Foundries that fettle small castings by hand at a grinding wheel struggle to staff the job, and the dust harms the people who do it. They need a floor-standing six-axis industrial robot arm, delivered with its floor plate and an air gripper. It fetches slim castings and guides them along the wheel. Other cells will use the same arm for tools and parts up to its full payload.

The arm is bolted to a concrete floor. The amplifiers and controller stand in a separate cabinet, which supplies 400 V motor power and 24 V; the cell supplies air at 6 bar. Grinding dust must stay out of gears, bearings and electronics. A fitter must be able to change any motor or the cables in the cell, with the arm on its base.

| Need | Target or limit |
|---|---|
| Volume | 1,000 a year |
| Payload, gripper included | 60 kg, centred up to 200 mm beyond the tool flange and 100 mm off its axis |
| Reach, base axis to wrist centre | 2,033 mm |
| Base turn | ±185°, 128°/s |
| Shoulder, from upright | 45° back to 125° forward, 102°/s |
| Elbow, from straight | -120° to +158°, 128°/s |
| Forearm roll | ±350°, 260°/s |
| Wrist bend | ±119°, 245°/s |
| Flange roll | ±350°, 322°/s |
| Overrun | base, shoulder and elbow caught from full speed, fully loaded |
| Repeatability | ±0.1 mm |
| Gripped castings | up to 8 kg, 5 to 15 mm thick |
| Tool face | ISO 9409-1-100-6-M8 |
| Floor area | 1.6 x 1.6 m |
| Mass, all included | at most 1,150 kg |
| Works cost, without cabinet | at most €20,000 |

# The design

**1. What the load asks of each axis**

The load's centre can lie √(370² + 100²) = 383 mm from the wrist centre, because the flange is 170 mm out. With links of 850 and 833 mm (820 along, 145 across), the shoulder's longest lever is 2.066 m.

- Shoulder: the load gives 60 x 9.81 x 2.066 = 1,216 Nm. The arm's own weight adds (106 x 0.264 + 110 x 0.845 + 53 x 1.574) x 9.81 = 2,005 Nm, with estimated link masses. The total is about 3,220 Nm.
- Elbow: 716 Nm from the load and 371 Nm from forearm and wrist together, about 1,090 Nm.
- Wrist bend and forearm roll: 60 x 9.81 x 0.383 = 225 Nm, and about 10 Nm for the wrist's head.
- Flange roll: 60 x 9.81 x 0.1 = 59 Nm.

**2. Wrist motors behind the elbow**

Three 8 kg motors at the wrist would save the long shafts. Moving them about 1.06 m forward adds 24 x 9.81 x 1.06 = 250 Nm at the elbow: 1,340 Nm on a 1,400 Nm reducer, before any acceleration. Behind the elbow they bring the forearm's centre of mass almost onto the elbow axis.

**3. A stronger shoulder drive, no balancer**

The base motor, 22 Nm, would give 22 x 183 x 0.8 = 3,220 Nm at the shoulder, which leaves nothing for moving. A balancing cylinder would relieve it, but adds pivots, seals and swing room. I lengthen the motor's stack by 45 mm instead. It costs 7 kg and gives 30 Nm.

| Axis | Holds, Nm | Motor x ratio x 0.8, Nm | Rated, Nm | Motor speed, rpm |
|---|---|---|---|---|
| Base | none | 22 x 177 = 3,115 | 3,100 | 3,776 of 3,800 |
| Shoulder | 3,220 | 30 x 183 = 4,390 | 4,390 | 3,111 of 3,200 |
| Elbow | 1,090 | 11 x 172 = 1,514 | 1,400 | 3,671 of 3,800 |
| Forearm roll | 235 | 4.8 x 69 = 265 | 260 | 2,990 of 3,800 |
| Wrist bend | 235 | 4.8 x 87 = 334 | 260 | 3,553 of 3,800 |
| Flange roll | 59 | 4.8 x 67 = 257 | 120 | 3,596 of 3,800 |

All six reducers are bought cycloidal units with their own main bearings. Each motor has a brake and a resolver. Second encoders at the joints are left out for cost.

**4. One link arm beside the forearm**

A two-cheeked link would need a second bearing at each joint, aligned across the forearm, and would obstruct folding. One arm at the side leaves the forearm free. Its price is a tilting moment on the elbow reducer of (110 + 53 + 60) x 9.81 x 0.239 = 523 Nm, and about 750 Nm when the wrist holds the load out to the far side. Both joint faces of the arm lie in one plane and are cut in one set-up.

**5. More than a full turn, and something soft at the end**

A fixed block on the base would leave 360 - 2 x (44 + 8) = 256° of turn. A block that slides 59° each way gives 360 + 118 - 104 = 374°, so contact comes at ±187°.

Polyurethane buffers take 5.7 J/cm³ when crushed to half their length:

- base, 70 x 140: 3,070 J
- shoulder, 65 x 80: 1,510 J
- elbow, 50 x 60: 670 J

With the load at the flange I estimate 3,000, 1,480 and 610 J.

**6. Three shafts inside one another**

A 40 mm tube rolls the forearm's front end, a 25 mm tube bends the wrist, and a solid 15 mm shaft rolls the flange. The inner shaft is 883 mm long. On plain end supports it would whirl near 2,300 rpm, yet it turns at 3,600. It is therefore bonded into its coupling and runs in a needle bearing near its front end, which should raise the limit above 5,000 rpm.

Toothed belts link two of the motors to their tubes. Their housing has two windows for guiding and measuring the belts. A bare steel cover would let dust in there, so each cover lies on a 1 mm rubber gasket. In the wrist, ground mitre gears and two more belts carry the drive round the bend. Shims set the gears; eccentric rollers tighten the wrist belts.

**7. Cables through two joints and round the third**

The base and elbow reducers are hollow, so cables run along their axes. The shoulder's motor and pinion lie on the axis behind its reducer, so there the cables loop outside in a hose. Twist is 185° on 0.6 m at the base and 139° on 0.33 m at the elbow. The latter is 420°/m, against 450 for the resolver cable.

The shoulder motor's three phases carry 15.5 A in PTFE-insulated 4 mm² cores. A box on the base holds the connectors, the earth bar and the resolver board. Its cable clamp alone would let dust in between the cores, so the fitter packs the clamp with sealing putty and beds its flange in the same. The putty stays soft and can be picked out when the cables are changed.

**8. Materials and processes for 1,000 a year**

- Column, link arm, forearm and wrist castings: A356 in T6, sand-cast. Die-casting tools of this size would not pay at this volume, and welding costs hours on every piece. Walls are 10 to 13 mm in the three large castings.
- Base frame: sand-cast ductile iron. It doesn't move, so weight matters less than stiffness and price.
- Drum panels, box lid, flat covers and cable bracket: laser-cut steel, rolled or folded where needed.
- Gears, hubs and guide tubes: turned steel; the teeth are hardened, and the tubes' seal tracks hardened and ground.
- Floor plate: flame-cut steel, 1,420 mm across flats and 25 mm thick, its top milled only under the foot.

**9. A gripper for thin castings**

A bought gripper closes with 1,200 N. Its fingers open from 0 to 20 mm. Where a finger leaves its jaw, the tip force bends it by 1,200 x 232 Nmm; with a section modulus of 30 x 18² / 6 = 1,620 mm³ that is 172 MPa, about a third of 7075-T6's yield; fatigue, also at the tapped holes, has yet to be worked out. At a friction of 0.1, two faces hold 240 N against the 78 N weight of an 8 kg casting.

**Order of assembly**

1. Press the guide tube into the base frame; add the sliding stop and its guide.
2. Fit the base reducer to the column, lower both onto the frame, and screw them together from below.
3. Bolt the frame to the anchored plate over two pins, and add the base motor.
4. Fit the shoulder reducer and motor, then the link arm.
5. Fit the elbow drive to the forearm, and the forearm to the link arm.
6. Build the wrist on a bench and bolt it on.
7. Bolt on the belt housing and slide in the three shafts from the rear, each tube followed by its belt; add the motor plate and motors, then the belt covers on their gaskets.
8. Fit the gripper, the front and rear drum panels and the connector box, lay the cables through the base's hand windows, pack the box's clamp with putty, and close clamps, side panels and covers.
9. Fill with oil, and the wrist with gear grease, test the brakes, and zero each axis.

**Service**

The base motor lifts out of the column's hollow; the shoulder and elbow motors draw out sideways. Each motor holds its axis's brake, so the arm must be slung or propped before a shoulder or elbow motor comes off, and the tool before a wrist motor does.

**Check against the brief**

| Target | Verdict |
|---|---|
| 1,000 a year | Processes are chosen for it; hours per arm and the foundry's capacity aren't worked out yet |
| Payload | Met for holding torque; forearm roll and wrist bend are fullest, at 235 of 260 Nm, which at rest asks at most 3.4 of the motors' 4.8 Nm. Acceleration and the fatigue of castings and gears have to be worked out, and the tilting load on the reducers' own bearings set against their maker's limits and tested |
| Reach | Met: 350 + 850 + 833 = 2,033 mm |
| Ranges | Met by the joints; how far the gripper's outside air hoses let forearm and flange roll together is to be tested |
| Speeds | Met by gearing, with the exception under overrun |
| Overrun | **Missed** at the load's outer limit: the base then brings about 3,150 J to a 3,070 J buffer, and shoulder and elbow also exceed theirs. Before release all three buffers must grow, and their lugs, the base's sliding block, the ranges and the clearances be checked for it; until then every full load must run about 10% slower, since these energies are estimates |
| Repeatability | To be tested |
| Gripped castings | Thickness met by an opening of 0 to 20 mm; grip under grinding force to be tested |
| Tool face | Met: six M8 on a 100 mm circle, 63 mm recess |
| Floor area | Met: 1,420 mm across flats, of 1,600. The pull on the eight M20 anchors in an emergency stop must be calculated for the buyer's concrete |
| Mass | Met: budget 931 kg, sum of estimated links about 1,020 kg, of 1,150 |
| Dust | Seals and gaskets, with putty in the box's cable clamp, are meant to keep it out; all of them are to be tested. The base's shaft seal lies under the column's open hollow and must become a type with a dust lip; so must the elbow's two, since the forearm's cable clamp has no putty |
| Cabinet and air supply | Met: motors for 400 V, brakes and board for 24 V, gripper for 6 bar |
| Service in the cell | Access met; times to be tested |
| Cost | Not costed; quotes must settle it before release. Served by sand castings, three like wrist motors, no balancer and no joint encoders |

These weak spots stay open:

- The links come out about 90 kg over the mass budget, which must be corrected from weighed pieces.
- The motor connector's contacts carry up to 15.5 of 16 A. Their derating for heat must be checked; ten contacts are free, so each shoulder phase can be given two.
- The elbow's cable twist is close to its limit; if the cables fail a life test, their free length must grow.
- The base buffer overhangs its block by 7 mm at the top and 3 mm at each side; the new block must cover the larger buffer.
- The wrist bend's rubber pads take only a slow approach, so the controller must brake the wrist before it reaches them.
- Heavy places in the castings need risers or chills. The foundry sets them in its moulds; the finished pieces don't show them.

The larger buffers are not in the model yet: it still has the smaller ones, with their present lugs and sliding block.

design.py (build123d, millimetres) builds the pieces and their assembly, and ends with product, the parts list, where each made piece names the folder of its shop programs. Its other words: bodies: what moves as one, the first standing still; joins: how the copies of a body hold; joints: a tree, each at 0 in the pose drawn; couples: gears, screws, belts and cables; followers: pushed along until they touch; springs: their two ends; order: each copy with the way it comes from, and how far; show: about six seconds of the product at work; stands: false if it is held, hung or bolted down; mounted: what a wall, door or bench holds; pushed: stays until it is moved on; yearly: how many are made in a year; spec: the ratings, loads, sizes and flows of such a product; drives: what moves each axis; tools: tool points with their payload; harnesses: wires and cables with their ends, holds and runs, cut to length; tolerances: datums, sizes and fits that matter, by piece. Part 1 of 5:

FILE: design.py
"""Six-axis industrial robot for 60 kg, reach 2,033 mm, on its floor plate and with an air gripper."""

import math
from bisect import bisect
from collections import defaultdict, namedtuple
from functools import cache
from itertools import accumulate

from build123d import *

# All screws are set with locking fluid, which also seals those whose holes open into a gear chamber; it is not drawn
# A1 to A3 run in oil: each chamber takes a measured fill through a plug at its top, which vents it while the plug at its bottom drains it.
# The wrist's mitre gears dip in semi-fluid gear grease.
# The foundry delivers the aluminium castings in T6: 170 MPa yield, 60 MPa in fatigue.

# ---------------------------------------------------------------- kinds of feature
UP, DOWN = Rot(0, 0, 0), Rot(180, 0, 0)  # each turns a place's z the way it says
TO_X, FROM_X, TO_Y, FROM_Y = Rot(0, 90, 0), Rot(0, -90, 0), Rot(-90, 0, 0), Rot(90, 0, 0)
PITCH = {3: 0.5, 4: 0.7, 5: 0.8, 6: 1, 8: 1.25, 10: 1.5, 12: 1.75, 16: 2, 20: 2.5}  # ISO 261, coarse
LEAD_IN = 0.6  # chamfer on seats, spigots and shaft ends
EDGE_BREAK, TORCH_BREAK = 0.5, 1  # chamfer on the cut edges that a hand meets: milled or laser-cut, and torch-cut
STOCK = 4  # left on castings for machining
DRAFT = math.tan(math.radians(1.5))

# Places lie at the mouths, z out of the metal. kind: drill, blind, flat (counterbore), sunk (countersunk), ream, socket (reamed to the bottom),
# tap (blind) or nut (tapped through).
Holes = namedtuple("Holes", "places d depth kind pitch", defaults=("drill", None))
# A round machined face or bore. The place lies at its floor; cored: the hole that is there before; fit: an H7 seat.
Seat = namedtuple("Seat", "place d depth cored fit", defaults=(0, False))
# A turned shape: where it starts along z, then (diameter, up to z) outside and inside; seal_end: 1 or -1 if a lip seal comes over that end.
Turned = namedtuple("Turned", "start outside inside seal_end", defaults=((), 0))
Gear = namedtuple("Gear", "module teeth start end")
# rise: of the DIN 6885 key; thread: DIN 332-2; extra: by how much stator and magnets are longer than in the basic motor of this frame.
Motor = namedtuple("Motor", "side length flange pilot circle screw shaft reach key rise thread cap extra", defaults=(0,))
Reducer = namedtuple("Reducer", "d pilot carrier bore length flange circle count screw out_circle out_count out_screw sunk")
Dowel = namedtuple("Dowel", "d length sunk head")  # head: of the flat-sided pin
Buffer = namedtuple("Buffer", "d length stud")


def lift(z):
    return Pos(0, 0, z)


def spin(angle):
    return Rot(0, 0, angle)


def polar(r, angle):
    return r * math.cos(math.radians(angle)), r * math.sin(math.radians(angle))


def at_angles(place, d, angles):
    return [place * Pos(*polar(d / 2, a)) for a in angles]


def ring(place, d, count):
    """Places on a pitch circle, half a pitch off its x axis."""
    return at_angles(place, d, [(k + 0.5) * 360 / count for k in range(count)])


def grid(place, xs, ys=(0,)):
    return [place * Pos(x, y) for x in xs for y in ys]


def radial(r, angles, heights):
    return [spin(a) * Pos(r, 0, z) * TO_X for a in angles for z in heights]


def both(v):
    return -v, v


# ---------------------------------------------------------------- axes
A2_OUT, A2_UP, LINK_LENGTH, A4_UP, FOREARM_LENGTH, FLANGE_OUT = 350, 815, 850, 145, 820, 170
POSE = {"A1": 80, "A2": -90, "A3": 133, "A4": 90, "A5": 90, "A6": 45}  # as the controller reads them
LIMITS = {"A1": both(185), "A2": (-135, 35), "A3": (-120, 158), "A4": both(350), "A5": both(119), "A6": both(350)}
ZERO = {"A1": 0, "A2": -90, "A3": 90, "A4": 0, "A5": 0, "A6": 0}  # where each axis is zeroed

# ---------------------------------------------------------------- motors, reducers, bearings
LARGE_MOTOR = Motor(190, 328, 16, 180, 215, 12, 32, 58, 10, 3, 12, 28)  # IEC 60072 flange FF215
LONG_STACK = 45  # A2 has no balancer, and takes the large frame with a longer stack, which lies inside the column
SHOULDER_MOTOR = LARGE_MOTOR._replace(length=LARGE_MOTOR.length + LONG_STACK, extra=LONG_STACK)
ELBOW_MOTOR = Motor(160, 285, 14, 130, 165, 10, 28, 58, 8, 3, 10, 28)  # IEC 60072 flange FF165
WRIST_MOTOR = Motor(156, 180, 13, 130, 165, 10, 19, 55, 6, 2.5, 6, 3)  # IEC 60072 flange FF165
SPIGOT, COLLAR = 4, 5  # a motor's pilot and shaft shoulder beyond its flange
KEY, OVER_KEY = (10, 42), 0.3  # where its key begins and ends, from the flange; room over the key in a hub
PLUG_SIZES, SOCKET_UP, SOCKET_OUT = {"Power": (28, 60), "Signal": (22, 50)}, 22, 28  # M23 and M17 round connectors
CAP_HEADS = {3: (5.5, 2.5), 4: (7, 3), 5: (8.5, 4), 6: (10, 5), 8: (13, 6), 10: (16, 8), 12: (18, 10), 16: (24, 14)}  # ISO 4762: head, key
REDUCERS = {
    "A1": Reducer(400, 340, 280, 130, 130, (59, 89), 372, 12, 12, 240, 12, 16, 0),
    "A2": Reducer(340, 285, 236, 36, 150, (25, 55), 318, 12, 12, 180, 12, 16, 0),
    "A3": Reducer(246, 200, 165, 92, 92, (22, 42), 224, 16, 10, 138, 12, 12, 0),
    "A4": Reducer(170, 142, 116, 58, 72, (48, 60), 156, 12, 6, 94, 8, 8, 9),
    "A5": Reducer(140, 116, 90, 32, 40, (30, 40), 128, 12, 5, 72, 12, 6, 7),
    "A6": Reducer(122, 96, 76, 28, 60, (14, 24), 109, 12, 5, 46, 6, 8, 0),
}
R1, R2, R3, R4, R5, R6 = REDUCERS.values()
LOBES = {"A1": 59, "A2": 41, "A3": 39, "A4": 69, "A5": 87, "A6": 67}  # each case has one pin more
BEARINGS = {"6004": (20, 42, 12), "6204": (20, 47, 14), "6005": (25, 47, 12), "6008": (40, 68, 15), "6806": (30, 42, 7),
            "6809": (45, 58, 7), "6813": (65, 85, 10), "6912": (60, 85, 13)}  # ISO 15, all sealed on both sides
C3_BEARINGS = "6004", "6008", "6809", "6912"  # of greater clearance: both rings are pressed, or the hub is of aluminium
FACE_RINGS = {R1: 170, R2: 105, R3: 105}  # bore of the O-ring between a carrier's bore and its screws
CORD, MOTOR_CORD, COVER_CORD, SQUEEZED = 3, 1.5, 2, 0.8  # O-ring cords, and the share of them that a groove is deep
BACKLASH = 0.1
FLATS = {15: 12, 20: 17, 25: 22, 30: 27, 40: 37}  # across the two driving flats of a shaft end
REDUCER_ROOM, GEAR_ROOM = 0.1, 0.2  # off the flats at a bought reducer's input; off those in a pressed gear, whose round seat centres and drives it
RUN_OUT = 5  # radius in which the flats of a long shaft end
SHAFT_LEAD = 1, 3  # across and along: the cones that lead a long shaft into its hubs and under seal lips
SLIP, TIGHT, SNUG = 0.04, 0.02, 0.012  # off a shaft that slides into its hub; on the seat of a bearing ring that turns; on small seats and those of standing rings
GLUED, EASED = 0.02, 0.15  # play in a seat that takes retaining compound; off the land that a pressed ring passes over
DOWELS = {"housing": Dowel(10, 24, 13, 8), "plate": Dowel(8, 20, 9, 6), "tool": Dowel(8, 20, 12, 8)}
PIN_SHOULDER = 0.2  # under the joint face, so that the next piece traps a stepped pin in its blind hole
PIN_LAND, PIN_WAIST = 0.25, 0.75  # of a flat-sided pin's head, in diameters: the width of its two lands, and across its ridges


def spigot(d):
    """What slides into an H7 bore of this size."""
    return d - (SLIP if d < 160 else 0.15)


# ---------------------------------------------------------------- end stops and zeroing gauges
# Solid polyurethane, 90 Shore A, takes 5.7 J a cm3 at 30 MPa when crushed to half its length, and is then renewed.
BUFFERS = {"A1": Buffer(70, 140, 10), "A2": Buffer(65, 80, 10), "A3": Buffer(50, 60, 10)}
STUD = 15
# A probe on the cartridge presses the sprung pin onto the notch in the next link, and finds its bottom as the axis creeps past.
# A6 has two notches, which are lined up with a setting rule
PROBE_THREAD, GAUGE_THREAD, GAUGE_NOSE, GAUGE_TIP, GAUGE_GAP = 12, 10, 10, 14, 2  # z inward from the cartridge's seat
GAUGE = Turned(-20, [(PROBE_THREAD, -11), (10, -8), (15, 0), (7.6, 3), (GAUGE_THREAD, GAUGE_NOSE)])
CAP_THREAD = Holes([lift(GAUGE.outside[0][1])], PROBE_THREAD, 9, pitch=1)
GAUGE_SPRING, GAUGE_WIRE, GAUGE_COILS, GAUGE_FREE = (5.8, -16, -2), 0.5, 8, 20  # outside, from, to: 3 N as fitted, 5 N in the notch
GAUGE_GUIDE, GAUGE_BORE = Holes([lift(GAUGE_NOSE)], 4, 13, "ream"), Holes([lift(GAUGE.start) * DOWN], 6.5, GAUGE_SPRING[2] - GAUGE.start, "flat")
PIN_CLIP, CLIP_PLAY, PIN_POINT = (7, 3.2, 0.6), 0.05, 1  # DIN 6799: outside, groove, thickness; flat on the pin's 90 degree point
GAUGE_PIN = Turned(GAUGE.start, [(6.2, GAUGE_SPRING[1]), (GAUGE_GUIDE.d - SLIP, GAUGE_TIP)])
NOTCH_D, NOTCH_H, NOTCH_DEPTH = 8, 8, 2
NOTCH = Turned(-NOTCH_H, [(NOTCH_D + 1.5 * TIGHT, 0)])
PIN_TRAVEL = GAUGE_GAP + NOTCH_DEPTH - PIN_POINT / 2
HOLDER_W, HOLDER_H, HOLDER_ENDS, HOLDER_FOOT, HOLDER_CHANNEL = 20, 21, (-9, 78), 42, 12  # the channel's edges seat it on a round housing
HOLDER_SCREWS, SUNK_HEAD = (50, 68), 11.2  # ISO 10642 M5, whose cones locate it
HOLDER_HOLES = {"gauge": Holes([lift(HOLDER_H)], GAUGE_THREAD, GAUGE_NOSE, "nut"), "screws": Holes(grid(lift(HOLDER_H), HOLDER_SCREWS), 5.5, HOLDER_H, "sunk")}


def holder_on(r, place):
    """Where a gauge holder lies on a housing of this radius; the place is on the housing's surface."""
    return place * lift(math.sqrt(r ** 2 - HOLDER_CHANNEL ** 2 / 4) - r)


def holder_holes(place):
    return Holes(grid(place, HOLDER_SCREWS), 5, 14, "nut")


def notch_under(gauge, proud=0):
    """The hole for the notch that this gauge feels, which stands so proud of its casting."""
    return Holes([gauge * lift(-GAUGE_TIP - GAUGE_GAP - proud)], NOTCH_D, NOTCH_H - proud, "socket")


def buffer_holes(axis, where):
    return Holes(where, BUFFERS[axis].stud, STUD + 3, "tap")


# ---------------------------------------------------------------- floor plate
PLATE_FLATS, PLATE_T, PLATE_HOLE, PLATE_TURN = 1420, 25, 600, -6
MOUNT = 22  # the mounting face above the floor
BASE_TURN = POSE["A1"] - 90  # the base's x points to its connector box
FOOT_CIRCLE, FOOT_ANGLES, PIN_ANGLES = 860, [a + s for a in (0, 120, 240) for s in both(7.5)], (120, 240)
FOOT_PIN = [(0, -21), (7.4, -21), (8 + SNUG / 2, -20), (8 + SNUG / 2, 0), (8 - SLIP / 4, 0), (8 - SLIP / 4, 10), (5, 21), (0, 21)]  # radius, z
PLATE_SEAT = Seat(lift(MOUNT), 980, PLATE_T - MOUNT, PLATE_HOLE)
PLATE_HOLES = {
    "anchors": Holes(ring(lift(PLATE_T), 1360, 8), 22, PLATE_T),
    "levelling": Holes(at_angles(lift(PLATE_T), 1300, (-107, -74, 73, 106)), 20, PLATE_T, "nut"),
    "foot": Holes(at_angles(lift(MOUNT) * spin(BASE_TURN - PLATE_TURN), FOOT_CIRCLE, FOOT_ANGLES), 20, MOUNT, "nut"),
    "pins": Holes(at_angles(lift(MOUNT) * spin(BASE_TURN - PLATE_TURN), FOOT_CIRCLE, PIN_ANGLES), 16, MOUNT, "ream"),
}

# ---------------------------------------------------------------- base frame and its drum, z from the mounting face
FOOT_R, FOOT_FLAT, FOOT_T, BASE_TOP, BASE_UNDER = 478, 412, 32, 330, 302
DRUM_R, DRUM_T, DRUM_FROM, DRUM_TO = 378, 2, 48, 480
A1_OUTPUT = BASE_TOP - 4
BASE_OUTSIDE = [(0, -STOCK), (FOOT_R, -STOCK), (FOOT_R - 2, 30, 14), (DRUM_R + 5, DRUM_FROM - 1, 4), (DRUM_R + 3, 86, 6), (338, 92, 14),
                (312, BASE_TOP + STOCK, 10), (0, BASE_TOP + STOCK)]  # radius, z, fillet
BASE_INSIDE = [(0, -STOCK), (398, -STOCK), (394, 26, 8), (362, 32, 8), (358, 72, 8), (326, 80, 10), (301, 310, 14), (160, 310, 10),
               (148, BASE_UNDER - STOCK, 6), (0, BASE_UNDER - STOCK)]
BOX_W, BOX_H, BOX_DEPTH, BOX_WALL, BOX_FLOOR, LID_T = 270, 170, 150, 6, 10, 6
GASKET_T, GASKET_GAP, GASKET_CORNER = 2.5, 1.6, 22  # four washers in the foam set the gap
BOX = Location(Plane((345, 0, 225), x_dir=(0, 1, 0), z_dir=(1, 0, 0)))
BOX_SCREWS, BASE_WINDOW = (both(100), both(66)), (200, 96)
HAND_WINDOW, HAND_WINDOWS = (130, 210), radial(350, both(80), (190,))  # behind the side panels, for the harness and the A1 drain
STOP_R, STOP_TRAVEL, SLIDER_SPAN = 240, 59, 24  # the trailing stop's track; degrees each way
SLIDER_W, SLIDER_T, GUIDE_W, GUIDE_T = 84, 16, 132, 10
STOP_FLOOR = lift(BASE_TOP - SLIDER_T - 0.3)
BLOCK_W, BLOCK_SPAN, BLOCK_H, BLOCK_ROOT = 64, 8, 98, 2  # of one piece with its slider; its ends are radial
GUIDE_SCREWS = [p for side in both(54) for p in at_angles(UP, 2 * (STOP_R + side), (-81, -54, -27, 27, 54, 81))]
BASE_LEAN = math.degrees(math.atan2(BASE_OUTSIDE[5][0] - BASE_OUTSIDE[6][0], BASE_OUTSIDE[6][1] - BASE_OUTSIDE[5][1]))
A1_GAUGE_FOOT = spin(180) * Pos(BASE_OUTSIDE[6][0], 0, BASE_OUTSIDE[6][1]) * Rot(0, 90 - BASE_LEAN, 0) * Pos(-28, 0)
A1_HOLDER, PROBE_HOLE, PROBE_HOLE_UP = holder_on(BASE_OUTSIDE[6][0], A1_GAUGE_FOOT), 30, 370
BASE_SEATS = {
    "foot": Seat(DOWN, 2 * FOOT_R + 10, STOCK, 786),
    "screw face": Seat(lift(BASE_UNDER) * DOWN, 330, STOCK),
    "top": Seat(lift(BASE_TOP), 640, STOCK),
    "carrier seat": Seat(lift(A1_OUTPUT), R1.carrier, BASE_TOP - A1_OUTPUT, 0, True),
    "tube seat": Seat(lift(BASE_UNDER - 1), 90, A1_OUTPUT - BASE_UNDER + 1, 0, True),
}
BASE_HOLES = {
    "spot faces": Holes(at_angles(lift(DRUM_FROM), FOOT_CIRCLE, FOOT_ANGLES), 46, DRUM_FROM - FOOT_T, "flat"),
    "foot": Holes(at_angles(lift(FOOT_T), FOOT_CIRCLE, FOOT_ANGLES), 22, FOOT_T),
    "pins": Holes([p * DOWN for p in at_angles(UP, FOOT_CIRCLE, PIN_ANGLES)], 16, 42, "ream"),
    "carrier": Holes(ring(lift(BASE_UNDER) * DOWN, R1.out_circle, R1.out_count), 17.5, BASE_TOP - BASE_UNDER),
    "guide": Holes([lift(BASE_TOP) * p for p in GUIDE_SCREWS], 10, 18, "tap"),
    "drain": Holes([Pos(0, -62, BASE_UNDER) * DOWN], 16, A1_OUTPUT - BASE_UNDER, "nut", 1.5),
}
PANELS = {"Rear panel": (100, (0,), (-40, -20, 20, 40)), "Side panel": (60, both(80), both(20)),
          "Front panel": (140, (180,), (-60, -20, 20, 60))}  # degrees: span, where, foot screws
PANEL_SCREW_UP, PANEL_GAP, BOX_CUT_SPAN = 66, 0.1, 42
STRAP_SPAN, STRAP_T, STRAP_FROM, STRAP_TO = 11, 8, 120, 445
STRAP_SCREWS, STRAP_LEVELS = both(3), (143, 385, 422)
STRAP_HOLES = Holes(radial(DRUM_R, STRAP_SCREWS, STRAP_LEVELS), 8, STRAP_T, "nut")
BASE_SIDE_HOLES = {
    "panels": Holes(radial(DRUM_R, [m + a for _, ms, screws in PANELS.values() for m in ms for a in screws], [PANEL_SCREW_UP]), 8, 12, "tap"),
    "box": Holes(grid(BOX, *BOX_SCREWS), 8, 14, "tap"),
    "gauge holder": holder_holes(A1_GAUGE_FOOT),
}
A1_TUBE = Turned(BASE_UNDER, [(90.1, A1_OUTPUT), (98, A1_OUTPUT + 5), (90, 541)], [(78, 541)], 1)
SEAL_LEAD, CABLE_FLARE = (3, 9), (3, 8)  # across and along: the cone that opens the seal's lip, and the mouth at a guide tube's other end

# ---------------------------------------------------------------- connector box, z outward
GRIPS = {"Base grip": (30, 68), "Hose grip": (56, 90), "Arm grip": (25, 60)}  # cable clamps: bore, distance of the screws
BOX_ENTRY = Pos(-50, 0) * DOWN
EARTH_BAR, EARTH_BAR_AT, EARTH_BAR_SCREWS, EARTH_WAYS, EARTH_PITCH = (84, 10, 12), Pos(-50, 40), both(36), 9, 7
BOX_SEAT = Seat(Pos(-50, 10, BOX_FLOOR), 112, 2)  # for the cable clamp and the earth bar
BOARD_SIZE, BOARD_T, BOARD_AT, BOARD_SCREWS = (112, 112), 1.6, Pos(62, 0, 18), (both(51), both(51))
LID_SCREWS = (both(BOX_W / 2 - 11), both(BOX_H / 2 - 11))
BOX_HOLES = {
    "spot faces": Holes(grid(lift(BOX_FLOOR + 3), *BOX_SCREWS), 16, 3, "flat"),
    "posts": Holes(grid(BOARD_AT * lift(3), *BOARD_SCREWS), 16, 3, "flat"),
    "frame": Holes(grid(DOWN, *BOX_SCREWS), 9, BOX_FLOOR + 2),
    "entry": Holes([BOX_ENTRY], 36, BOX_FLOOR + 2, "flat"),
    "grip": Holes(grid(BOX_ENTRY, both(GRIPS["Base grip"][1] / 2)), 6, BOX_FLOOR, "nut"),
    "earth": Holes(grid(EARTH_BAR_AT * DOWN, EARTH_BAR_SCREWS), 5, BOX_FLOOR, "nut"),
    "board": Holes(grid(Pos(BOARD_AT.position.X, 0) * DOWN, *BOARD_SCREWS), 3, BOARD_AT.position.Z, "nut"),
    "lid": Holes(grid(lift(BOX_DEPTH), *LID_SCREWS), 6, 15, "tap"),
}
DATA_PINS, PROBE_PINS = ("+24V", "BUS_A", "GND", "BUS_B"), ("PROBE_5V", "PROBE_A", "GND", "PROBE_B")  # M12 and M8, IEC 61076-2-101 and -104: neither takes the other's plug
MOTOR_SOCKET_AT, MOTOR_SOCKET_CUT, MOTOR_SOCKET_SCREWS = Pos(-55, 0), (86, 36), (both(51.5), both(16))  # size 16B
LOCK_WASHER_T = 0.7  # DIN 6798, under each earth lug
CLINCH_HOLE = 8.7  # for a self-clinching nut M6
LID_HOLES = {
    "motor socket": Holes(grid(lift(LID_T) * MOTOR_SOCKET_AT, *MOTOR_SOCKET_SCREWS), 4, LID_T, "nut"),
    "Data": Holes([Pos(45, -40, LID_T)], 16, LID_T, "nut", 1.5),
    "Probe": Holes([Pos(85, -40, LID_T)], 12, LID_T, "nut", 1),
    "air": Holes(grid(lift(LID_T), (-70, -40), (-52,)), 14, LID_T, "nut", 1),
    "earth": Holes([Pos(30, 55) * DOWN], 6, LID_T, "nut"),
}


def resolver_pins(n):
    return f"EXC{n}", "GND", f"SIN{n}+", f"SIN{n}-", f"COS{n}+", f"COS{n}-", f"TEMP{n}", "GND", "SCREEN"


# ---------------------------------------------------------------- column: z up from the mounting face, y forward
COLUMN_ROWS = [  # z, rear, front, right (negative), left, fullness (left front, left rear, right front, right rear)
    (503, -366, 366, -368, 368, 2), (560, -364, 374, -378, 352, (2.2, 2.05, 2.1, 2)), (620, -340, 428, -392, 305, (3, 2.3, 2.6, 2.1)),
    (675, -294, 488, -392, 276, (4, 2.8, 3.6, 2.35)), (745, -178, 526, -372, 258, (5, 3.6, 5, 2.6)), (815, -36, 539, -345, 250, (5.5, 4.2, 6, 2.6)),
    (880, 84, 527, -330, 242, (5.5, 4.6, 6, 2.6)), (930, 176, 500, -325, 232, (5.5, 4.8, 6, 2.8)), (965, 238, 464, -320, 218, (5, 4.8, 6, 4)),
    (988, 276, 425, -315, 198, (4.5, 4.5, 6, 5.5)), (999, 310, 390, -310, 172, (4, 4, 6, 6)), (1003, 336, 364, -305, 140, (3, 3, 6, 6))]
COLUMN_PLANE = Plane((0, 0, 0), x_dir=(0, 0, 1), z_dir=(-1, 0, 0))
COLUMN_WALL, COLUMN_UNDER, COLUMN_FLOOR, COLUMN_PAD, NECK_R = 13, COLUMN_ROWS[0][0], 518, 530, 206
HOLLOW_D, HOLLOW_AT = 420, Pos(4, -72)
NECK = [(0, A1_OUTPUT + R1.flange[1] - STOCK), (NECK_R, A1_OUTPUT + R1.flange[1] - STOCK), (NECK_R, 490, 20), (NECK_R + 20, 510), (0, 510)]
RIB_T, RIB_ANGLES, REAR_RIBS = 14, (-20, 12, 42, 68, 112, 138, 168, 200), (240, 300)  # they carry the shell's load into the neck: 30 MPa at A2's peak torque
UNDER_RIB = [(190, 420), (NECK_R + 12, 420), (316, 484), (316, 510), (190, 510)]  # radius, z
INNER_RIB = [(150, 510), (150, 522), (400, 622), (400, 510)]
SHOULDER = Pos(0, A2_OUT, A2_UP) * TO_X * spin(90)  # on the A2 axis: x forward, y up, z to the right
BARREL_END, LINK_FACE, OUTPUT_FACE = 232, 235, 239  # along A2 and A3, from the arm's middle plane
A2_MOTOR_END = -458  # its rear cap, along A2
A1_SEAT, A2_SEAT, A2_MOTOR_FACE = A1_OUTPUT + R1.flange[1], OUTPUT_FACE - R2.flange[1], A2_MOTOR_END + SHOULDER_MOTOR.length
A1_WHEEL_TEETH, A1_PINION_TEETH = Gear(2.5, 99, 0, 25), Gear(2.5, 33, 33, 59)
A1_OFFSET = A1_WHEEL_TEETH.module * (A1_WHEEL_TEETH.teeth + A1_PINION_TEETH.teeth) / 2
A1_MOTOR, A2_MOTOR = Pos(0, -A1_OFFSET, COLUMN_PAD) * spin(-90), SHOULDER * lift(A2_MOTOR_FACE) * spin(90) * DOWN
A1_CHAMBER = [(0, 330), (166, 330), (166, A1_SEAT + 14), (174, A1_SEAT + 18), (174, 496), (166, 504), (49, 504), (49, 580), (0, 580)]
BULKHEAD = A2_MOTOR_FACE + 34
A2_PILOT_CORE, A2_RELIEF, A2_RECESS_CORE = R2.pilot / 2 - STOCK, R2.pilot / 2 + STOCK, R2.d / 2 + 2 - STOCK  # radii as cast
A2_TUNNEL = [(0, -330), (134, -330), (136, -170), (86, -170), (86, BULKHEAD), (162, BULKHEAD), (172, BULKHEAD + 10),
             (172, 120), (162, 134), (A2_RELIEF, 142), (A2_RELIEF, A2_SEAT - 18), (A2_PILOT_CORE, A2_SEAT - 14), (A2_PILOT_CORE, A2_SEAT + STOCK),
             (A2_RECESS_CORE, A2_SEAT + STOCK), (A2_RECESS_CORE, 240), (A2_RECESS_CORE - 2, 310), (0, 310)]
LINK_CLEARANCE = 198
FORK_LUG_SIZE = 62, 56  # where the fork pockets bolt on
FORK_LUGS = [Pos(x, y, 645) * side for x, side in ((-358, FROM_X), (425, TO_X)) for y in (-55, 75)]
A2_STOP_R, A2_STOPS = 260, ((144, -1), (-44, 1))  # angle of a buffer's face from forward, and the way it looks
STOP_LUG, STOP_LUG_H, STOP_ROOT_H, MOTOR_PAD = (172, 52), 84, 40, 188
A2_BUFFERS = [SHOULDER * spin(a) * Pos(A2_STOP_R, -way * BUFFERS["A2"].length, 196) * (TO_Y if way > 0 else FROM_Y) for a, way in A2_STOPS]
A2_STOP_LUGS = [SHOULDER * spin(a) * Pos(A2_STOP_R - 50, -way * (BUFFERS["A2"].length + STOP_LUG[1] / 2), BARREL_END - 4) for a, way in A2_STOPS]
A2_STOP_LUGS += [A2_STOP_LUGS[1] * Pos(-71, 41) * spin(-28)]  # a brace from the front lug to the barrel
DOG_SPAN, DOG_W, DOG_UNDER = 44, 72, BASE_TOP + GUIDE_T + 9  # the lug that drives the trailing stop: degrees to each buffer's face
DOG_BACKS = (52, 222), (80, 185)  # its inner corners: beside the reducer, and in the neck above it
DOG_POCKET, DOG_POCKET_SIZE = Pos(0, NECK_R + 4, 468) * FROM_Y, (32, 60)  # cores out its top from the front
DOG_GROOVE, DOG_GROOVE_D = Pos(0, 216), 44  # and its foot from behind
A1_BUFFERS = [spin(90 + way * DOG_SPAN) * Pos(STOP_R, -way * BUFFERS["A1"].length, DOG_UNDER + BUFFERS["A1"].d / 2) * (TO_Y if way > 0 else FROM_Y) for way in both(1)]
A1_NOTCH = notch_under(spin(ZERO["A1"] - 90) * A1_HOLDER * lift(HOLDER_H), 2)
A2_GAUGE = Pos(221, 0, 140) * TO_X  # on the link arm; it clears the column's back when the buffer is crushed
A2_NOTCH, NOTCH_BOSS = notch_under(SHOULDER * spin(-ZERO["A2"]) * A2_GAUGE, 3), 16
A1_FILLER, A2_DRAIN = Pos(-104, 0, COLUMN_PAD), Pos(0, 431, 621) * Rot(-135, 0, 0)
HOSE_R, HOSE_UP, HOSE_D = 412, 545, GRIPS["Hose grip"][0]
HOSE_WINDOW = Pos(50, -300, 556) * FROM_Y  # behind the guard
TRAY_R, TRAY_HOLE, TRAY_T, TRAY_CIRCLE = 456, 640, 15, 668
CLAMP_ANGLES, CLAMP_SCREWS = (-117, -180, -245, -305), both(28)
GUARD_W, GUARD_H, GUARD_T, GUARD_TOP, GUARD_FOOT, GUARD_BACK = 320, 112, 4, 62, 54, 466
GUARD_SCREWS = grid(UP, both(70), (-428,))
BRACKET_W, BRACKET_T, BRACKET_H, BRACKET_WEB, BRACKET_FOOT, BRACKET_NOSE = 90, 4, 190, 66, 116, 34
BRACKET_SCREWS = grid(UP, both(28), (98,))
GRIP_H, BRACKET_HOLE, TRAY_EDGE = 22, 35, 6
BRACKET_HOLES = Holes(grid(lift(BRACKET_H), both(GRIPS["Base grip"][1] / 2)), CLINCH_HOLE, BRACKET_T)
COLUMN_SEATS = {
    "neck face": Seat(lift(A1_SEAT) * DOWN, 2 * NECK_R + 8, STOCK, 325),
    "A1 pilot": Seat(lift(A1_SEAT + 20) * DOWN, R1.pilot, 20, 332, True),
    "motor pad": Seat(A1_MOTOR, 264, STOCK, 104),
    "bracket pad": Seat(Pos(0, 0, COLUMN_PAD), 266, STOCK, 98),
    "A1 motor pilot": Seat(A1_MOTOR * lift(-6), LARGE_MOTOR.pilot, 6, 100, True),
    "seal seat": Seat(lift(COLUMN_PAD - 12), 110, 12, 98, True),
    "barrel face": Seat(SHOULDER * lift(BARREL_END), 2 * LINK_CLEARANCE - 24, STOCK, 2 * A2_RECESS_CORE - 4),
    "A2 recess": Seat(SHOULDER * lift(A2_SEAT), R2.d + 4, BARREL_END - A2_SEAT, 2 * A2_PILOT_CORE - 2),
    "A2 pilot": Seat(SHOULDER * lift(A2_SEAT - 20), R2.pilot, 20, 2 * A2_PILOT_CORE, True),
    "A2 motor face": Seat(A2_MOTOR, 254, STOCK + 1, 170),
    "A2 motor pilot": Seat(A2_MOTOR * lift(-6), SHOULDER_MOTOR.pilot, 6, 172, True),
}
COLUMN_HOLES = {
    "A1 case": Holes(ring(lift(A1_SEAT) * DOWN, R1.circle, R1.count), 12, 28, "tap"),
    "tray": Holes(ring(lift(COLUMN_UNDER) * DOWN, TRAY_CIRCLE, 6), 8, COLUMN_FLOOR - COLUMN_UNDER, "nut"),
    "A2 case": Holes(ring(SHOULDER * lift(A2_SEAT), R2.circle, R2.count), 12, 28, "tap"),
    "A2 motor": Holes(ring(A2_MOTOR, SHOULDER_MOTOR.circle, 4), 12, 22, "tap"),
}
COLUMN_JIG_HOLES = {
    "A1 motor": Holes(ring(A1_MOTOR, LARGE_MOTOR.circle, 4), 12, 31, "nut"),
    "bracket": Holes([lift(COLUMN_PAD) * p for p in BRACKET_SCREWS], 8, 18, "tap"),
    "A1 buffers": buffer_holes("A1", A1_BUFFERS),
    "A2 buffers": buffer_holes("A2", A2_BUFFERS),
    "A1 notch": A1_NOTCH,
    "A2 notch": A2_NOTCH,
    "fork lugs": Holes(FORK_LUGS, 16, 30, "tap"),
    "cable way": Holes([Pos(-290, 120, 702) * FROM_X], 25, 50),
    "A1 filler": Holes([A1_FILLER], 16, 26, "nut", 1.5),  # the oil stands at z 485, half way up the teeth of wheel and pinion
    "A2 filler": Holes([Pos(BULKHEAD + 36, A2_OUT, COLUMN_ROWS[-1][0])], 16, 18, "nut", 1.5),
    "A2 drain": Holes([A2_DRAIN], 16, 48, "nut", 1.5),
}
TRAY_CLAMPS = [spin(a) * Pos(HOSE_R, 0, TRAY_T) * spin(-90) for a in CLAMP_ANGLES]
TRAY_HOLES = {
    "column": Holes(ring(DOWN, TRAY_CIRCLE, 6), 9, TRAY_T),
    "clamps": Holes([p for clamp in TRAY_CLAMPS for p in grid(clamp, CLAMP_SCREWS)], 6, TRAY_T, "nut"),
    "guard": Holes([p * DOWN for p in GUARD_SCREWS], 8, TRAY_T, "nut"),
}

# ---------------------------------------------------------------- link arm: x from A2 to A3, z along both axes
LINK_ROWS = [  # x, y from and to, z from and to, fullness (outer side, inner side)
    (x, -half, half, inner, outer, (2.7, 2.7, 3.5, 3.5)) for x, half, inner, outer in (
        (-185, 16, 200, 325), (-178, 52, 185, 372), (-160, 94, 175, 418), (-120, 142, 170, 458), (-65, 174, 170, 490), (0, 186, 170, 515),
        (100, 174, 190, 545), (220, 150, 226, 564), (340, 136, 232, 564), (560, 124, 232, 522), (700, 126, 226, 504), (780, 133, 196, 492),
        (850, 137, 180, 470), (900, 128, 180, 446), (940, 103, 180, 418), (968, 70, 185, 386), (982, 37, 195, 356), (986, 13, 205, 325))]
LINK_MID, LINK_WALL, HUB_WALL, COVER_T = 300, 12, 263, 3
Hub = namedtuple("Hub", "x reducer boss opening cover circle level")
HUBS = {"shoulder": Hub(0, R2, 352, 220, 260, 242, 440), "elbow": Hub(LINK_LENGTH, R3, 262, 166, 196, 182, 392)}  # outer sides
A2_LUG, A3_LUG = Pos(A2_STOP_R - 8, 0, 160), Pos(LINK_LENGTH - 182, 0, 118)
A2_LUG_SIZE, A3_LUG_SIZE, LUG_PAD = (76, 56), (66, 50), (130, 96)
A3_GAUGE, GAUGE_EAR = radial(155, (162,), (212,))[0], (GAUGE_NOSE - 1, 32)  # about A3
WASHERS = {12: (24, 13, 2.5), 16: (30, 17, 3)}  # ISO 7089, 300 HV: 125 and 155 MPa on the hubs, whose friction then holds twice the peak torque
ARM_CLAMPS, ARM_CLAMP_UP = grid(lift(LINK_FACE + 2 + LINK_WALL), (340, 570)), 60
A3_BUFFERS = [A3_LUG * Pos(8, way * (A3_LUG_SIZE[1] / 2 + 48 * DRAFT), 48) * Rot(-way * 91.5, 0, 0) for way in both(1)]
LINK_SEATS = {f"{name} {what}": seat for name, h in HUBS.items() for what, seat in (
    ("face", Seat(Pos(h.x, 0, LINK_FACE) * DOWN, h.boss + 6, STOCK)),
    ("carrier seat", Seat(Pos(h.x, 0, OUTPUT_FACE) * DOWN, h.reducer.carrier, OUTPUT_FACE - LINK_FACE, 0, True)),
    ("cover seat", Seat(Pos(h.x, 0, h.level), h.cover + 2, STOCK + 1, h.opening - 4)))}
LINK_SEATS["tube seat"] = Seat(Pos(LINK_LENGTH, 0, HUB_WALL + 4) * DOWN, 60, HUB_WALL + 4 - OUTPUT_FACE, 0, True)
LINK_HOLES = {f"{name} {what}": holes for name, h in HUBS.items() for what, holes in (
    ("carrier", Holes(ring(Pos(h.x, 0, OUTPUT_FACE) * DOWN, h.reducer.out_circle, h.reducer.out_count), h.reducer.out_screw + 1.5, 28)),
    ("spot faces", Holes(ring(Pos(h.x, 0, HUB_WALL + 3), h.reducer.out_circle, h.reducer.out_count), WASHERS[h.reducer.out_screw][0] + 1, 3, "flat")),
    ("cover", Holes(ring(Pos(h.x, 0, h.level), h.circle, 6), 6, 16, "nut")))}
LINK_EARTH = Pos(LINK_LENGTH, 45, HUB_WALL)
LINK_HOLES["earth face"] = Holes([LINK_EARTH * lift(3)], 20, 3, "flat")
LINK_JIG_HOLES = {
    "buffers": buffer_holes("A3", A3_BUFFERS),
    "gauge": Holes([A2_GAUGE, Pos(LINK_LENGTH, 0) * A3_GAUGE], GAUGE_THREAD, GAUGE_NOSE, "nut"),
    "clamps": Holes([p * lift(-LINK_WALL) * DOWN for p in ARM_CLAMPS], 9, LINK_WALL),
    "earth": Holes([LINK_EARTH], 6, 12, "tap"),
    "sling": Holes([Pos(LINK_ROWS[-1][0], 0, 280) * TO_X], 12, 18, "nut"),  # for an eyebolt; a screw closes it
}
SHOULDER_COVER_HOLES = Holes(grid(lift(COVER_T), both(GRIPS["Hose grip"][1] / 2)), CLINCH_HOLE, COVER_T)
A3_TUBE = Turned(92, [(60, OUTPUT_FACE - 5), (68, OUTPUT_FACE), (60.07, HUB_WALL + 3)], [(50, HUB_WALL + 3)], -1)

# ---------------------------------------------------------------- forearm: origin on A3, x forward, y up, z to the right
FOREARM_REAR, FOREARM_FRONT, FOREARM_WALL = -146, 420, 10
FOREARM_ROWS = [
    (FOREARM_REAR - 8, -106, 236, -106, 94, 7), (-90, -116, 244, -112, 104, 5), (0, -128, 252, -114, 110, 4.5), (90, -104, 256, -114, 110, 4),
    (190, -44, 258, -113, 110, 3.2), (300, 12, 259, -112, 111, 2.4), (380, 29, 260, -115, 115, 2.05), (FOREARM_FRONT + 8, 29, 261, -117, 117, 2)]
ELBOW_BARREL = [(0, 60), (141, 60), (136.4, BARREL_END + STOCK), (0, BARREL_END + STOCK)]
A3_SEAT, PARTITION, A3_MOTOR_FACE = OUTPUT_FACE - R3.flange[1], (90, 112), -100
A3_WHEEL_TEETH, A3_PINION_TEETH, A3_MOTOR_ANGLE = Gear(2, 75, 0, 22), Gear(2, 17, 218, 242), 45
A3_OFFSET = A3_WHEEL_TEETH.module * (A3_WHEEL_TEETH.teeth + A3_PINION_TEETH.teeth) / 2
A3_PINION_AT, PINION_SEAL_W, NEEDLE_W = Pos(*polar(A3_OFFSET, A3_MOTOR_ANGLE)), 4, 16
NEEDLE_BOSS, NEEDLE_FIT = PARTITION[0] - 10, 0.04  # R6, as a drawn cup needs in light metal
A3_MOTOR = A3_PINION_AT * lift(A3_MOTOR_FACE) * spin(180) * DOWN
A3_CHAMBER = [(0, 40), (33, 40), (33, PARTITION[1] + STOCK), (104, PARTITION[1] + STOCK, 6), (104, A3_SEAT - 18), (96, A3_SEAT - 14),
              (96, 240), (94, 300), (0, 300)]
ARM_REAR = Location(Plane((FOREARM_REAR, A4_UP, 0), x_dir=(0, 0, 1), z_dir=(-1, 0, 0)))  # on the A4 axis: x to the right, y up, z rearward
ARM_FRONT = Pos(FOREARM_FRONT, A4_UP, 0) * TO_X
ARM_EXIT = Pos(-84, -42, -124) * spin(90) * DOWN  # where the harness comes out
EXIT_PAD, EXIT_PAD_SIZE = Pos(0, 22) * ARM_EXIT, (128, 72)
AIR_BLOCK = Pos(320, 145, -118) * DOWN
AIR_PORTS, AIR_PORT_UP, COIL_R = both(8), 17, 155
WRIST_PILOT, WRIST_CIRCLE = 180, 213
BELT_HOUSING_SCREWS = (both(62), (-205, -130, -62, 58))
BELT_HOUSING_PINS = [Pos(62, -2), Pos(-62, -168)]
CAM_RING_Z, CAM_RING_R, CAM_ANGLE, CAM_TOP, CAM_WING = 150, 139, 19, 190, (76, 30)  # the stop cam is cast on
CAM_ROOT, CAM_ROOT_SIZE = spin(CAM_ANGLE) * Pos(CAM_RING_R, 0, CAM_TOP), (54, 56)  # joins both wings to the barrel
CAM_WINGS = [spin(180 + limit + 2 * way) * Pos(164, way * (A3_LUG_SIZE[1] / 2 + 2 + BUFFERS["A3"].length + CAM_WING[1] / 2), CAM_TOP) for limit, way in zip(LIMITS["A3"], both(1))]
FOREARM_SEATS = {
    "barrel face": Seat(lift(BARREL_END), 284, STOCK, 190),
    "A3 recess": Seat(lift(A3_SEAT), R3.d + 4, BARREL_END - A3_SEAT, 190),
    "A3 pilot": Seat(lift(A3_SEAT - 20), R3.pilot, 20, 192, True),
    "seal face": Seat(lift(PARTITION[1]), 96, STOCK + 1, 64),
    "seal seat": Seat(lift(PARTITION[1] - 8), 80, 8, 64, True),
    "motor face": Seat(A3_MOTOR, 204, 18, 118),
    "motor pilot": Seat(A3_MOTOR * lift(-6), ELBOW_MOTOR.pilot, 6, 120, True),
    "grip face": Seat(EXIT_PAD, 140, STOCK),
    "block face": Seat(AIR_BLOCK, 80, STOCK),
    "rear face": Seat(ARM_REAR * Pos(0, -75), 420, STOCK),
    "front face": Seat(ARM_FRONT, 250, STOCK, 168),
    "wrist pilot": Seat(ARM_FRONT * lift(-8), WRIST_PILOT, 8, 172, True),
}
FOREARM_RIMS = "barrel face", "grip face", "block face", "rear face"  # their edges are broken
FOREARM_HOLES = {
    "A3 case": Holes(ring(lift(A3_SEAT), R3.circle, R3.count), 10, 23, "tap"),
    "motor": Holes(ring(A3_MOTOR, ELBOW_MOTOR.circle, 4), 10, 22, "nut"),
    "pinion way": Holes([A3_PINION_AT * lift(NEEDLE_BOSS) * DOWN], 42, 36, "flat"),
    "needle seat": Holes([A3_PINION_AT * lift(NEEDLE_BOSS) * DOWN], 47 - NEEDLE_FIT, PINION_SEAL_W + NEEDLE_W, "ream"),
    "exit": Holes([ARM_EXIT], 36, 36, "flat"),
    "grip": Holes(grid(ARM_EXIT, both(GRIPS["Arm grip"][1] / 2)), 6, 12, "tap"),
    "block": Holes(grid(AIR_BLOCK, (0,), both(24)), 6, 12, "tap"),
    "belt housing": Holes(grid(ARM_REAR, *BELT_HOUSING_SCREWS), 10, 22, "nut"),
    "pins": Holes([ARM_REAR * p for p in BELT_HOUSING_PINS], DOWELS["housing"].d, 14, "ream"),
    "wrist": Holes(ring(ARM_FRONT, WRIST_CIRCLE, 16), 8, 19, "tap"),
}
FOREARM_JIG_HOLES = {
    "cam ring": Holes(radial(CAM_RING_R, range(CAM_ANGLE + 30, CAM_ANGLE + 345, 15), [CAM_RING_Z]), 8, 13, "tap"),  # for stops that narrow the range
    "notch": notch_under(spin(ZERO["A3"]) * A3_GAUGE, 2),
    "oil": Holes(radial(140, (101, 281), (130,)), 16, 38, "nut", 1.5),  # filler and drain, with the forearm level
}

# ---------------------------------------------------------------- belt housing, from the forearm's rear face
BELT_PITCH, BELT_W, PULLEY_FACE, LARGE_PULLEY, SMALL_PULLEY = 10, 12, 13, 24, 20  # T10 belts, ISO 17396
BELT_CORD, BELT_BACK, BELT_TOOTH = 0.93, 1.05, [(-2.65, 0), (-1.9, 2.05), (-1.4, 2.6), (1.4, 2.6), (1.9, 2.05), (2.65, 0)]
GROOVE_DEPTH, GROOVE_FLOOR, GROOVE_FLANK, GROOVE_R = 3.3, 2.9, 20, 2.05  # zero-backlash gaps, 5.3 wide like the tooth
A4_BELT, A4_BELT_ANGLE, A5_BELT, A5_BELT_ANGLE = 230, 192, 160, 270
WRIST_MOTORS = {"A4": Pos(*polar(A4_BELT, A4_BELT_ANGLE)), "A5": Pos(*polar(A5_BELT, A5_BELT_ANGLE)), "A6": Pos(0, 0)}
BELT_HOUSING_HALF, BELT_HOUSING_H, BELT_HOUSING_FLOOR, BELT_HOUSING_RIM, MOTOR_PLATE_T = 94, 67, 15, 17, 12
BELT_HOUSING_TAPER = 5  # the wall's draft, over the casting's height
MOTOR_FACE = BELT_HOUSING_H + MOTOR_PLATE_T
MOTOR_PLATE_SCREWS = [Pos(*p) for p in ((0, 85), (85, 0), (-138, 45), (78, -238), (-78, -238), (-225, -133), (-303, -126), (-303, 30))]  # just clear of the shifted motors
MOTOR_PLATE_PINS = [Pos(85, 40), Pos(-150, -133)]
WINDOW_GASKET_T = 1  # of rubber, under each belt cover
BELT_WINDOW, WINDOW_COVER, WINDOW_SCREWS, WINDOW_SINK = (80, 36), (116, 46), both(50), 4  # to guide each belt onto its pulley and measure its tension
BELT_WINDOWS = [Pos(WRIST_MOTORS["A4"].position.X + 2, WRIST_MOTORS["A4"].position.Y + BELT_HOUSING_HALF - WINDOW_SINK, 38) * TO_Y,
                Pos(BELT_HOUSING_HALF - WINDOW_SINK, 40 - A5_BELT, 38) * spin(-90) * TO_Y]
CLIP_SCREW, CLIP_BORE, CLIP_REACH, CLIP_W, CLIP_T = 5, 18, 32, 14, 2  # the clip under one of these screws
BELT_HOUSING_SEATS = {
    "floor hole": Seat(lift(-3), 79, BELT_HOUSING_FLOOR + 3),
    "bearing seat": Seat(lift(BELT_HOUSING_FLOOR - 13), 85 + GLUED, 13, 79, True),
}
BELT_HOUSING_HOLES = {
    "counterbores": Holes(grid(lift(BELT_HOUSING_FLOOR + 1), *BELT_HOUSING_SCREWS), 18, 10, "flat"),
    "forearm": Holes(grid(lift(6), *BELT_HOUSING_SCREWS), 11, 6),
    "plate": Holes([lift(BELT_HOUSING_H) * p for p in MOTOR_PLATE_SCREWS], 8, 20, "tap"),
    "round pin": Holes([lift(BELT_HOUSING_FLOOR) * BELT_HOUSING_PINS[0]], DOWELS["housing"].d, BELT_HOUSING_FLOOR, "ream"),
    "flat-sided pin": Holes([lift(BELT_HOUSING_FLOOR) * BELT_HOUSING_PINS[1]], DOWELS["housing"].head, BELT_HOUSING_FLOOR, "ream"),
    "plate pins": Holes([lift(BELT_HOUSING_H) * p for p in MOTOR_PLATE_PINS], DOWELS["plate"].d, 10, "ream"),
    "covers": Holes([p for window in BELT_WINDOWS for p in grid(window, WINDOW_SCREWS)], 5, 14, "nut"),
}
MOTOR_PLATE_HOLES = {"motors": Holes([p for m in WRIST_MOTORS.values() for p in ring(lift(MOTOR_PLATE_T) * m, WRIST_MOTOR.circle, 4)], 10, MOTOR_PLATE_T, "nut"),
                     "housing": Holes([lift(MOTOR_PLATE_T) * p for p in MOTOR_PLATE_SCREWS], 9, MOTOR_PLATE_T),
                     "round pin": Holes([lift(MOTOR_PLATE_T) * MOTOR_PLATE_PINS[0]], DOWELS["plate"].d, MOTOR_PLATE_T, "ream"),
                     "flat-sided pin": Holes([lift(MOTOR_PLATE_T) * MOTOR_PLATE_PINS[1]], DOWELS["plate"].head, MOTOR_PLATE_T, "ream")}
MOTOR_PLATE_SEATS = {"A6 pilot": Seat(WRIST_MOTORS["A6"], WRIST_MOTOR.pilot, MOTOR_PLATE_T, WRIST_MOTOR.pilot - 3, True)}
MOTOR_SLIDE = 3  # play round the pilots of A4 and A5: each motor is shifted on its screws until its belt is taut


def over_teeth(teeth):
    return round(teeth * BELT_PITCH / math.pi - 2 * BELT_CORD, 1)


# ---------------------------------------------------------------- gears, pulleys and shafts
A1_WHEEL = Turned(0, [(252.5, 25)], [(R1.bore, 3), (96, 13), (210, 25)])
A3_WHEEL = Turned(0, [(154, 22)], [(R3.bore, 3), (66, 13), (120, 22)])
INPUTS = {"A1": (96, 149, 113, 8), "A3": (66, 100, 79, 8)}  # hollow input shafts: bore, end, screw circle, M6 screws
WHEEL_HOLES = {axis: Holes(ring(lift(13), circle, count), 6.6, 10) for axis, (*_, circle, count) in INPUTS.items()}
A2_PINION_END, CRANK_START = OUTPUT_FACE - R2.length - 1 - A2_MOTOR_FACE, 40  # from the motor's flange; from the reducer's output face
A2_PINION_TEETH, CRANK_TEETH = Gear(1.5, 18, A2_PINION_END - 24, A2_PINION_END), Gear(1.5, 78, R2.length + 2, R2.length + 22)
CRANK_R = CRANK_TEETH.module * (CRANK_TEETH.teeth + A2_PINION_TEETH.teeth) / 2
A1_PINION = Turned(COLLAR, [(56, 33), (87.5, 59)], [(32, 59)])  # z from the motor's flange, along its shaft; the hub ends 1 beyond the shaft

PINION_WASHER_T = 8
A2_PINION = Turned(COLLAR, [(54, 76), (34, A2_PINION_TEETH.start - 20), (23, A2_PINION_TEETH.start), (30, A2_PINION_END)], [(32, 66)])
A2_PINION_HOLE = Holes([lift(A2_PINION_TEETH.end)], 14, A2_PINION_TEETH.end - A2_PINION.inside[0][1])  # a long screw draws the pinion onto the shaft's shoulder
A3_PINION = Turned(COLLAR, [(48, 76), (40, 201), (28, 218), (38, 242)], [(28, 66)])  # the hob runs out in the neck
MOTOR_PULLEYS = {name: Turned(COLLAR, [(42, rim - 2), (80, rim), (over_teeth(LARGE_PULLEY), rim + PULLEY_FACE)], [(19, rim + PULLEY_FACE)])
                 for name, rim in (("Long motor pulley", 47), ("Motor pulley", 26))}  # each stops on its shaft's shoulder
# Each of the next three takes its bearing and its shaft on the bench, and slides in; the stack lies shoulder on shoulder on the housing, and ends short of the A6 motor's shoulder.
END_ROOM = 1.5
COUPLING_END = MOTOR_FACE - COLLAR - END_ROOM
A4_PULLEY = Turned(-48, [(60 - EASED, 2), (60 + TIGHT, 15), (67, 17), (80, 19), (over_teeth(LARGE_PULLEY), 19 + PULLEY_FACE)],
                   [(FLATS[40], -26), (54, 25), (58 + GLUED, 32)])  # z as in the belt housing
A5_PULLEY = Turned(-24, [(45 - EASED, 24), (45 + TIGHT, 32), (49, 38), (80, 40), (over_teeth(LARGE_PULLEY), 40 + PULLEY_FACE)], [(FLATS[25], -2), (38, 46), (42 + GLUED, 53)])
COUPLING = Turned(0, [(30 - EASED, 45), (30 + SNUG, 53), (33, 56), (40, COUPLING_END)], [(FLATS[15], 20), (19, COUPLING_END)])
SET_SCREWS = {  # hub, radius of the key or flat that they bear on, angle, z
    "A3 pinion": (48, ELBOW_MOTOR.shaft / 2 + ELBOW_MOTOR.rise, 0, (20, 34)), **dict.fromkeys(MOTOR_PULLEYS, (42, WRIST_MOTOR.shaft / 2 + WRIST_MOTOR.rise, 0, (17,))),
    "A4 pulley": (60, (FLATS[40] - REDUCER_ROOM) / 2, 90, (-37,)), "A5 pulley": (45, (FLATS[25] - SLIP) / 2, 90, (-13,)), "Coupling": (30, (FLATS[15] - SLIP) / 2, 90, (12,))}
SET_SCREW_HOLES = {name: Holes(radial(hub / 2, (angle,), zs), 6, hub / 2 - r, "nut") for name, (hub, r, angle, zs) in SET_SCREWS.items()}
# Ground spiral mitre gears, at 11.3 m/s; z from the cones' apex. Each is pressed on a hub with two flats; shims set both mounting distances of a pair.
MITRE_MODULE, MITRE_TEETH, MITRE_FACE, MITRE_SPIRAL, MITRE_BORE, BEVEL_FRONT, BEVEL_BACK = 3, 20, 12, 35, 30, 24, 34
MITRE_ADDENDUM, MITRE_DEDENDUM, MITRE_CONE = 0.85, 1.04, MITRE_MODULE * MITRE_TEETH / math.sqrt(2)  # modules; from the apex to the heel
MITRE_SEAT, SHIM_T = MITRE_BORE + SLIP + 2 * TIGHT, 0.5
MITRE_LEAD = 320  # of the helix on which a gear winds into mesh
BEVEL_SHAFT = Turned(BEVEL_FRONT, [(MITRE_SEAT, BEVEL_BACK), (38, 36), (25, 37), (20 + SNUG, 83), (20 - SLIP, 103.5)])
LARGE_BEVEL = Turned(BEVEL_FRONT, [(MITRE_SEAT, BEVEL_BACK + SHIM_T), (46, 48), (40 + TIGHT, 63)], [(21 - TIGHT, 41), (FLATS[25], 63)])
SMALL_BEVEL = Turned(BEVEL_FRONT, [(MITRE_SEAT, BEVEL_BACK + SHIM_T), (38, 36), (30, 37), (25 + SNUG, 49)], [(FLATS[15], 49)])
BEVEL_SHAFT_HOLE = Holes([lift(103.5)], 6, 13, "tap")
INPUT_FLATS = {"A5": (20, 35, 55.5), "A6": (25, 86, 108)}  # on the reducers' input shafts: diameter, from, to
A5_INPUT_HOLE = Holes([lift(INPUT_FLATS["A5"][2])], 6, 13)
CHEEK_IN, CHEEK_OUT = 65, 78
CARTRIDGE = Turned(37, [(65 - GLUED, 63), (66 - SLIP, CHEEK_OUT + SHIM_T), (88, 83)], [(42 - SNUG, 49), (37, 71), (42 - SNUG, 83)])
BEARING_SPACER = Turned(49, [(26, 71)], [(20.2, 71)])  # between the inner rings, so that the pulley's screw doesn't load the balls
ROLLER_SCREW, ROLLER_THROW = Pos(80, 9.3), 4  # from a cross shaft; half a turn of the eccentric pushes the wrist belt out by twice the throw
ROLLER_ECCENTRIC = Turned(CHEEK_OUT, [(28, 90.5), (20 + SNUG, 104.5)])
ECCENTRIC_HOLES = {"screw": Holes([Pos(ROLLER_THROW, 0, 104.5)], 6.6, 104.5 - CHEEK_OUT), "tommy bar": Holes(radial(14, (180,), (84,)), 4, 9, "blind")}
CARTRIDGE_HOLES = Holes(ring(lift(83), 77, 4), 5.5, 5 - SHIM_T)
WRIST_PULLEY = Turned(83, [(26, 89), (68, 91), (over_teeth(SMALL_PULLEY), 91 + PULLEY_FACE)], [(FLATS[20], 91 + PULLEY_FACE)])
PULLEY_DISC, RETAINER, RETAINER_CIRCLE = (68, 6.6, 2), (92, 61, 3), 80  # outside, hole, thickness
A5_APEX, A6_APEX, A4_OUTPUT = -180, -150, -243  # along A4, from the wrist centre
WRIST_CENTRE = FOREARM_LENGTH - FOREARM_REAR
Shaft = namedtuple("Shaft", "d bore start end rear_flats front_flats room", defaults=(SLIP,))  # z forward from the forearm's rear face
SHAFTS = {"A4": Shaft(40, 32, 26, WRIST_CENTRE + A4_OUTPUT - R4.length + 24, 22.5, 24, REDUCER_ROOM),
          "A5": Shaft(25, 17, 2, WRIST_CENTRE + A5_APEX - 42, 22, 21),
          "A6": Shaft(15, 0, -20, WRIST_CENTRE + A6_APEX + 47, 20, 23)}
# The A6 shaft is bonded in its coupling and runs in a needle bearing 80 before its front hub: clamped so, it whirls above 5,000 rpm, and turns 3,600.
SHAFT_NEEDLES = 21, 15, 16  # HK1516-2RS

# ---------------------------------------------------------------- wrist: origin at its centre, x along A4, z along A5
FORK_REAR, COVER_REAR = -275, -241
HOUSING_LENGTH = FOREARM_LENGTH + FORK_REAR - 2 - FOREARM_FRONT
HOUSING_SEAT = FOREARM_LENGTH + A4_OUTPUT - R4.flange[0] - FOREARM_FRONT
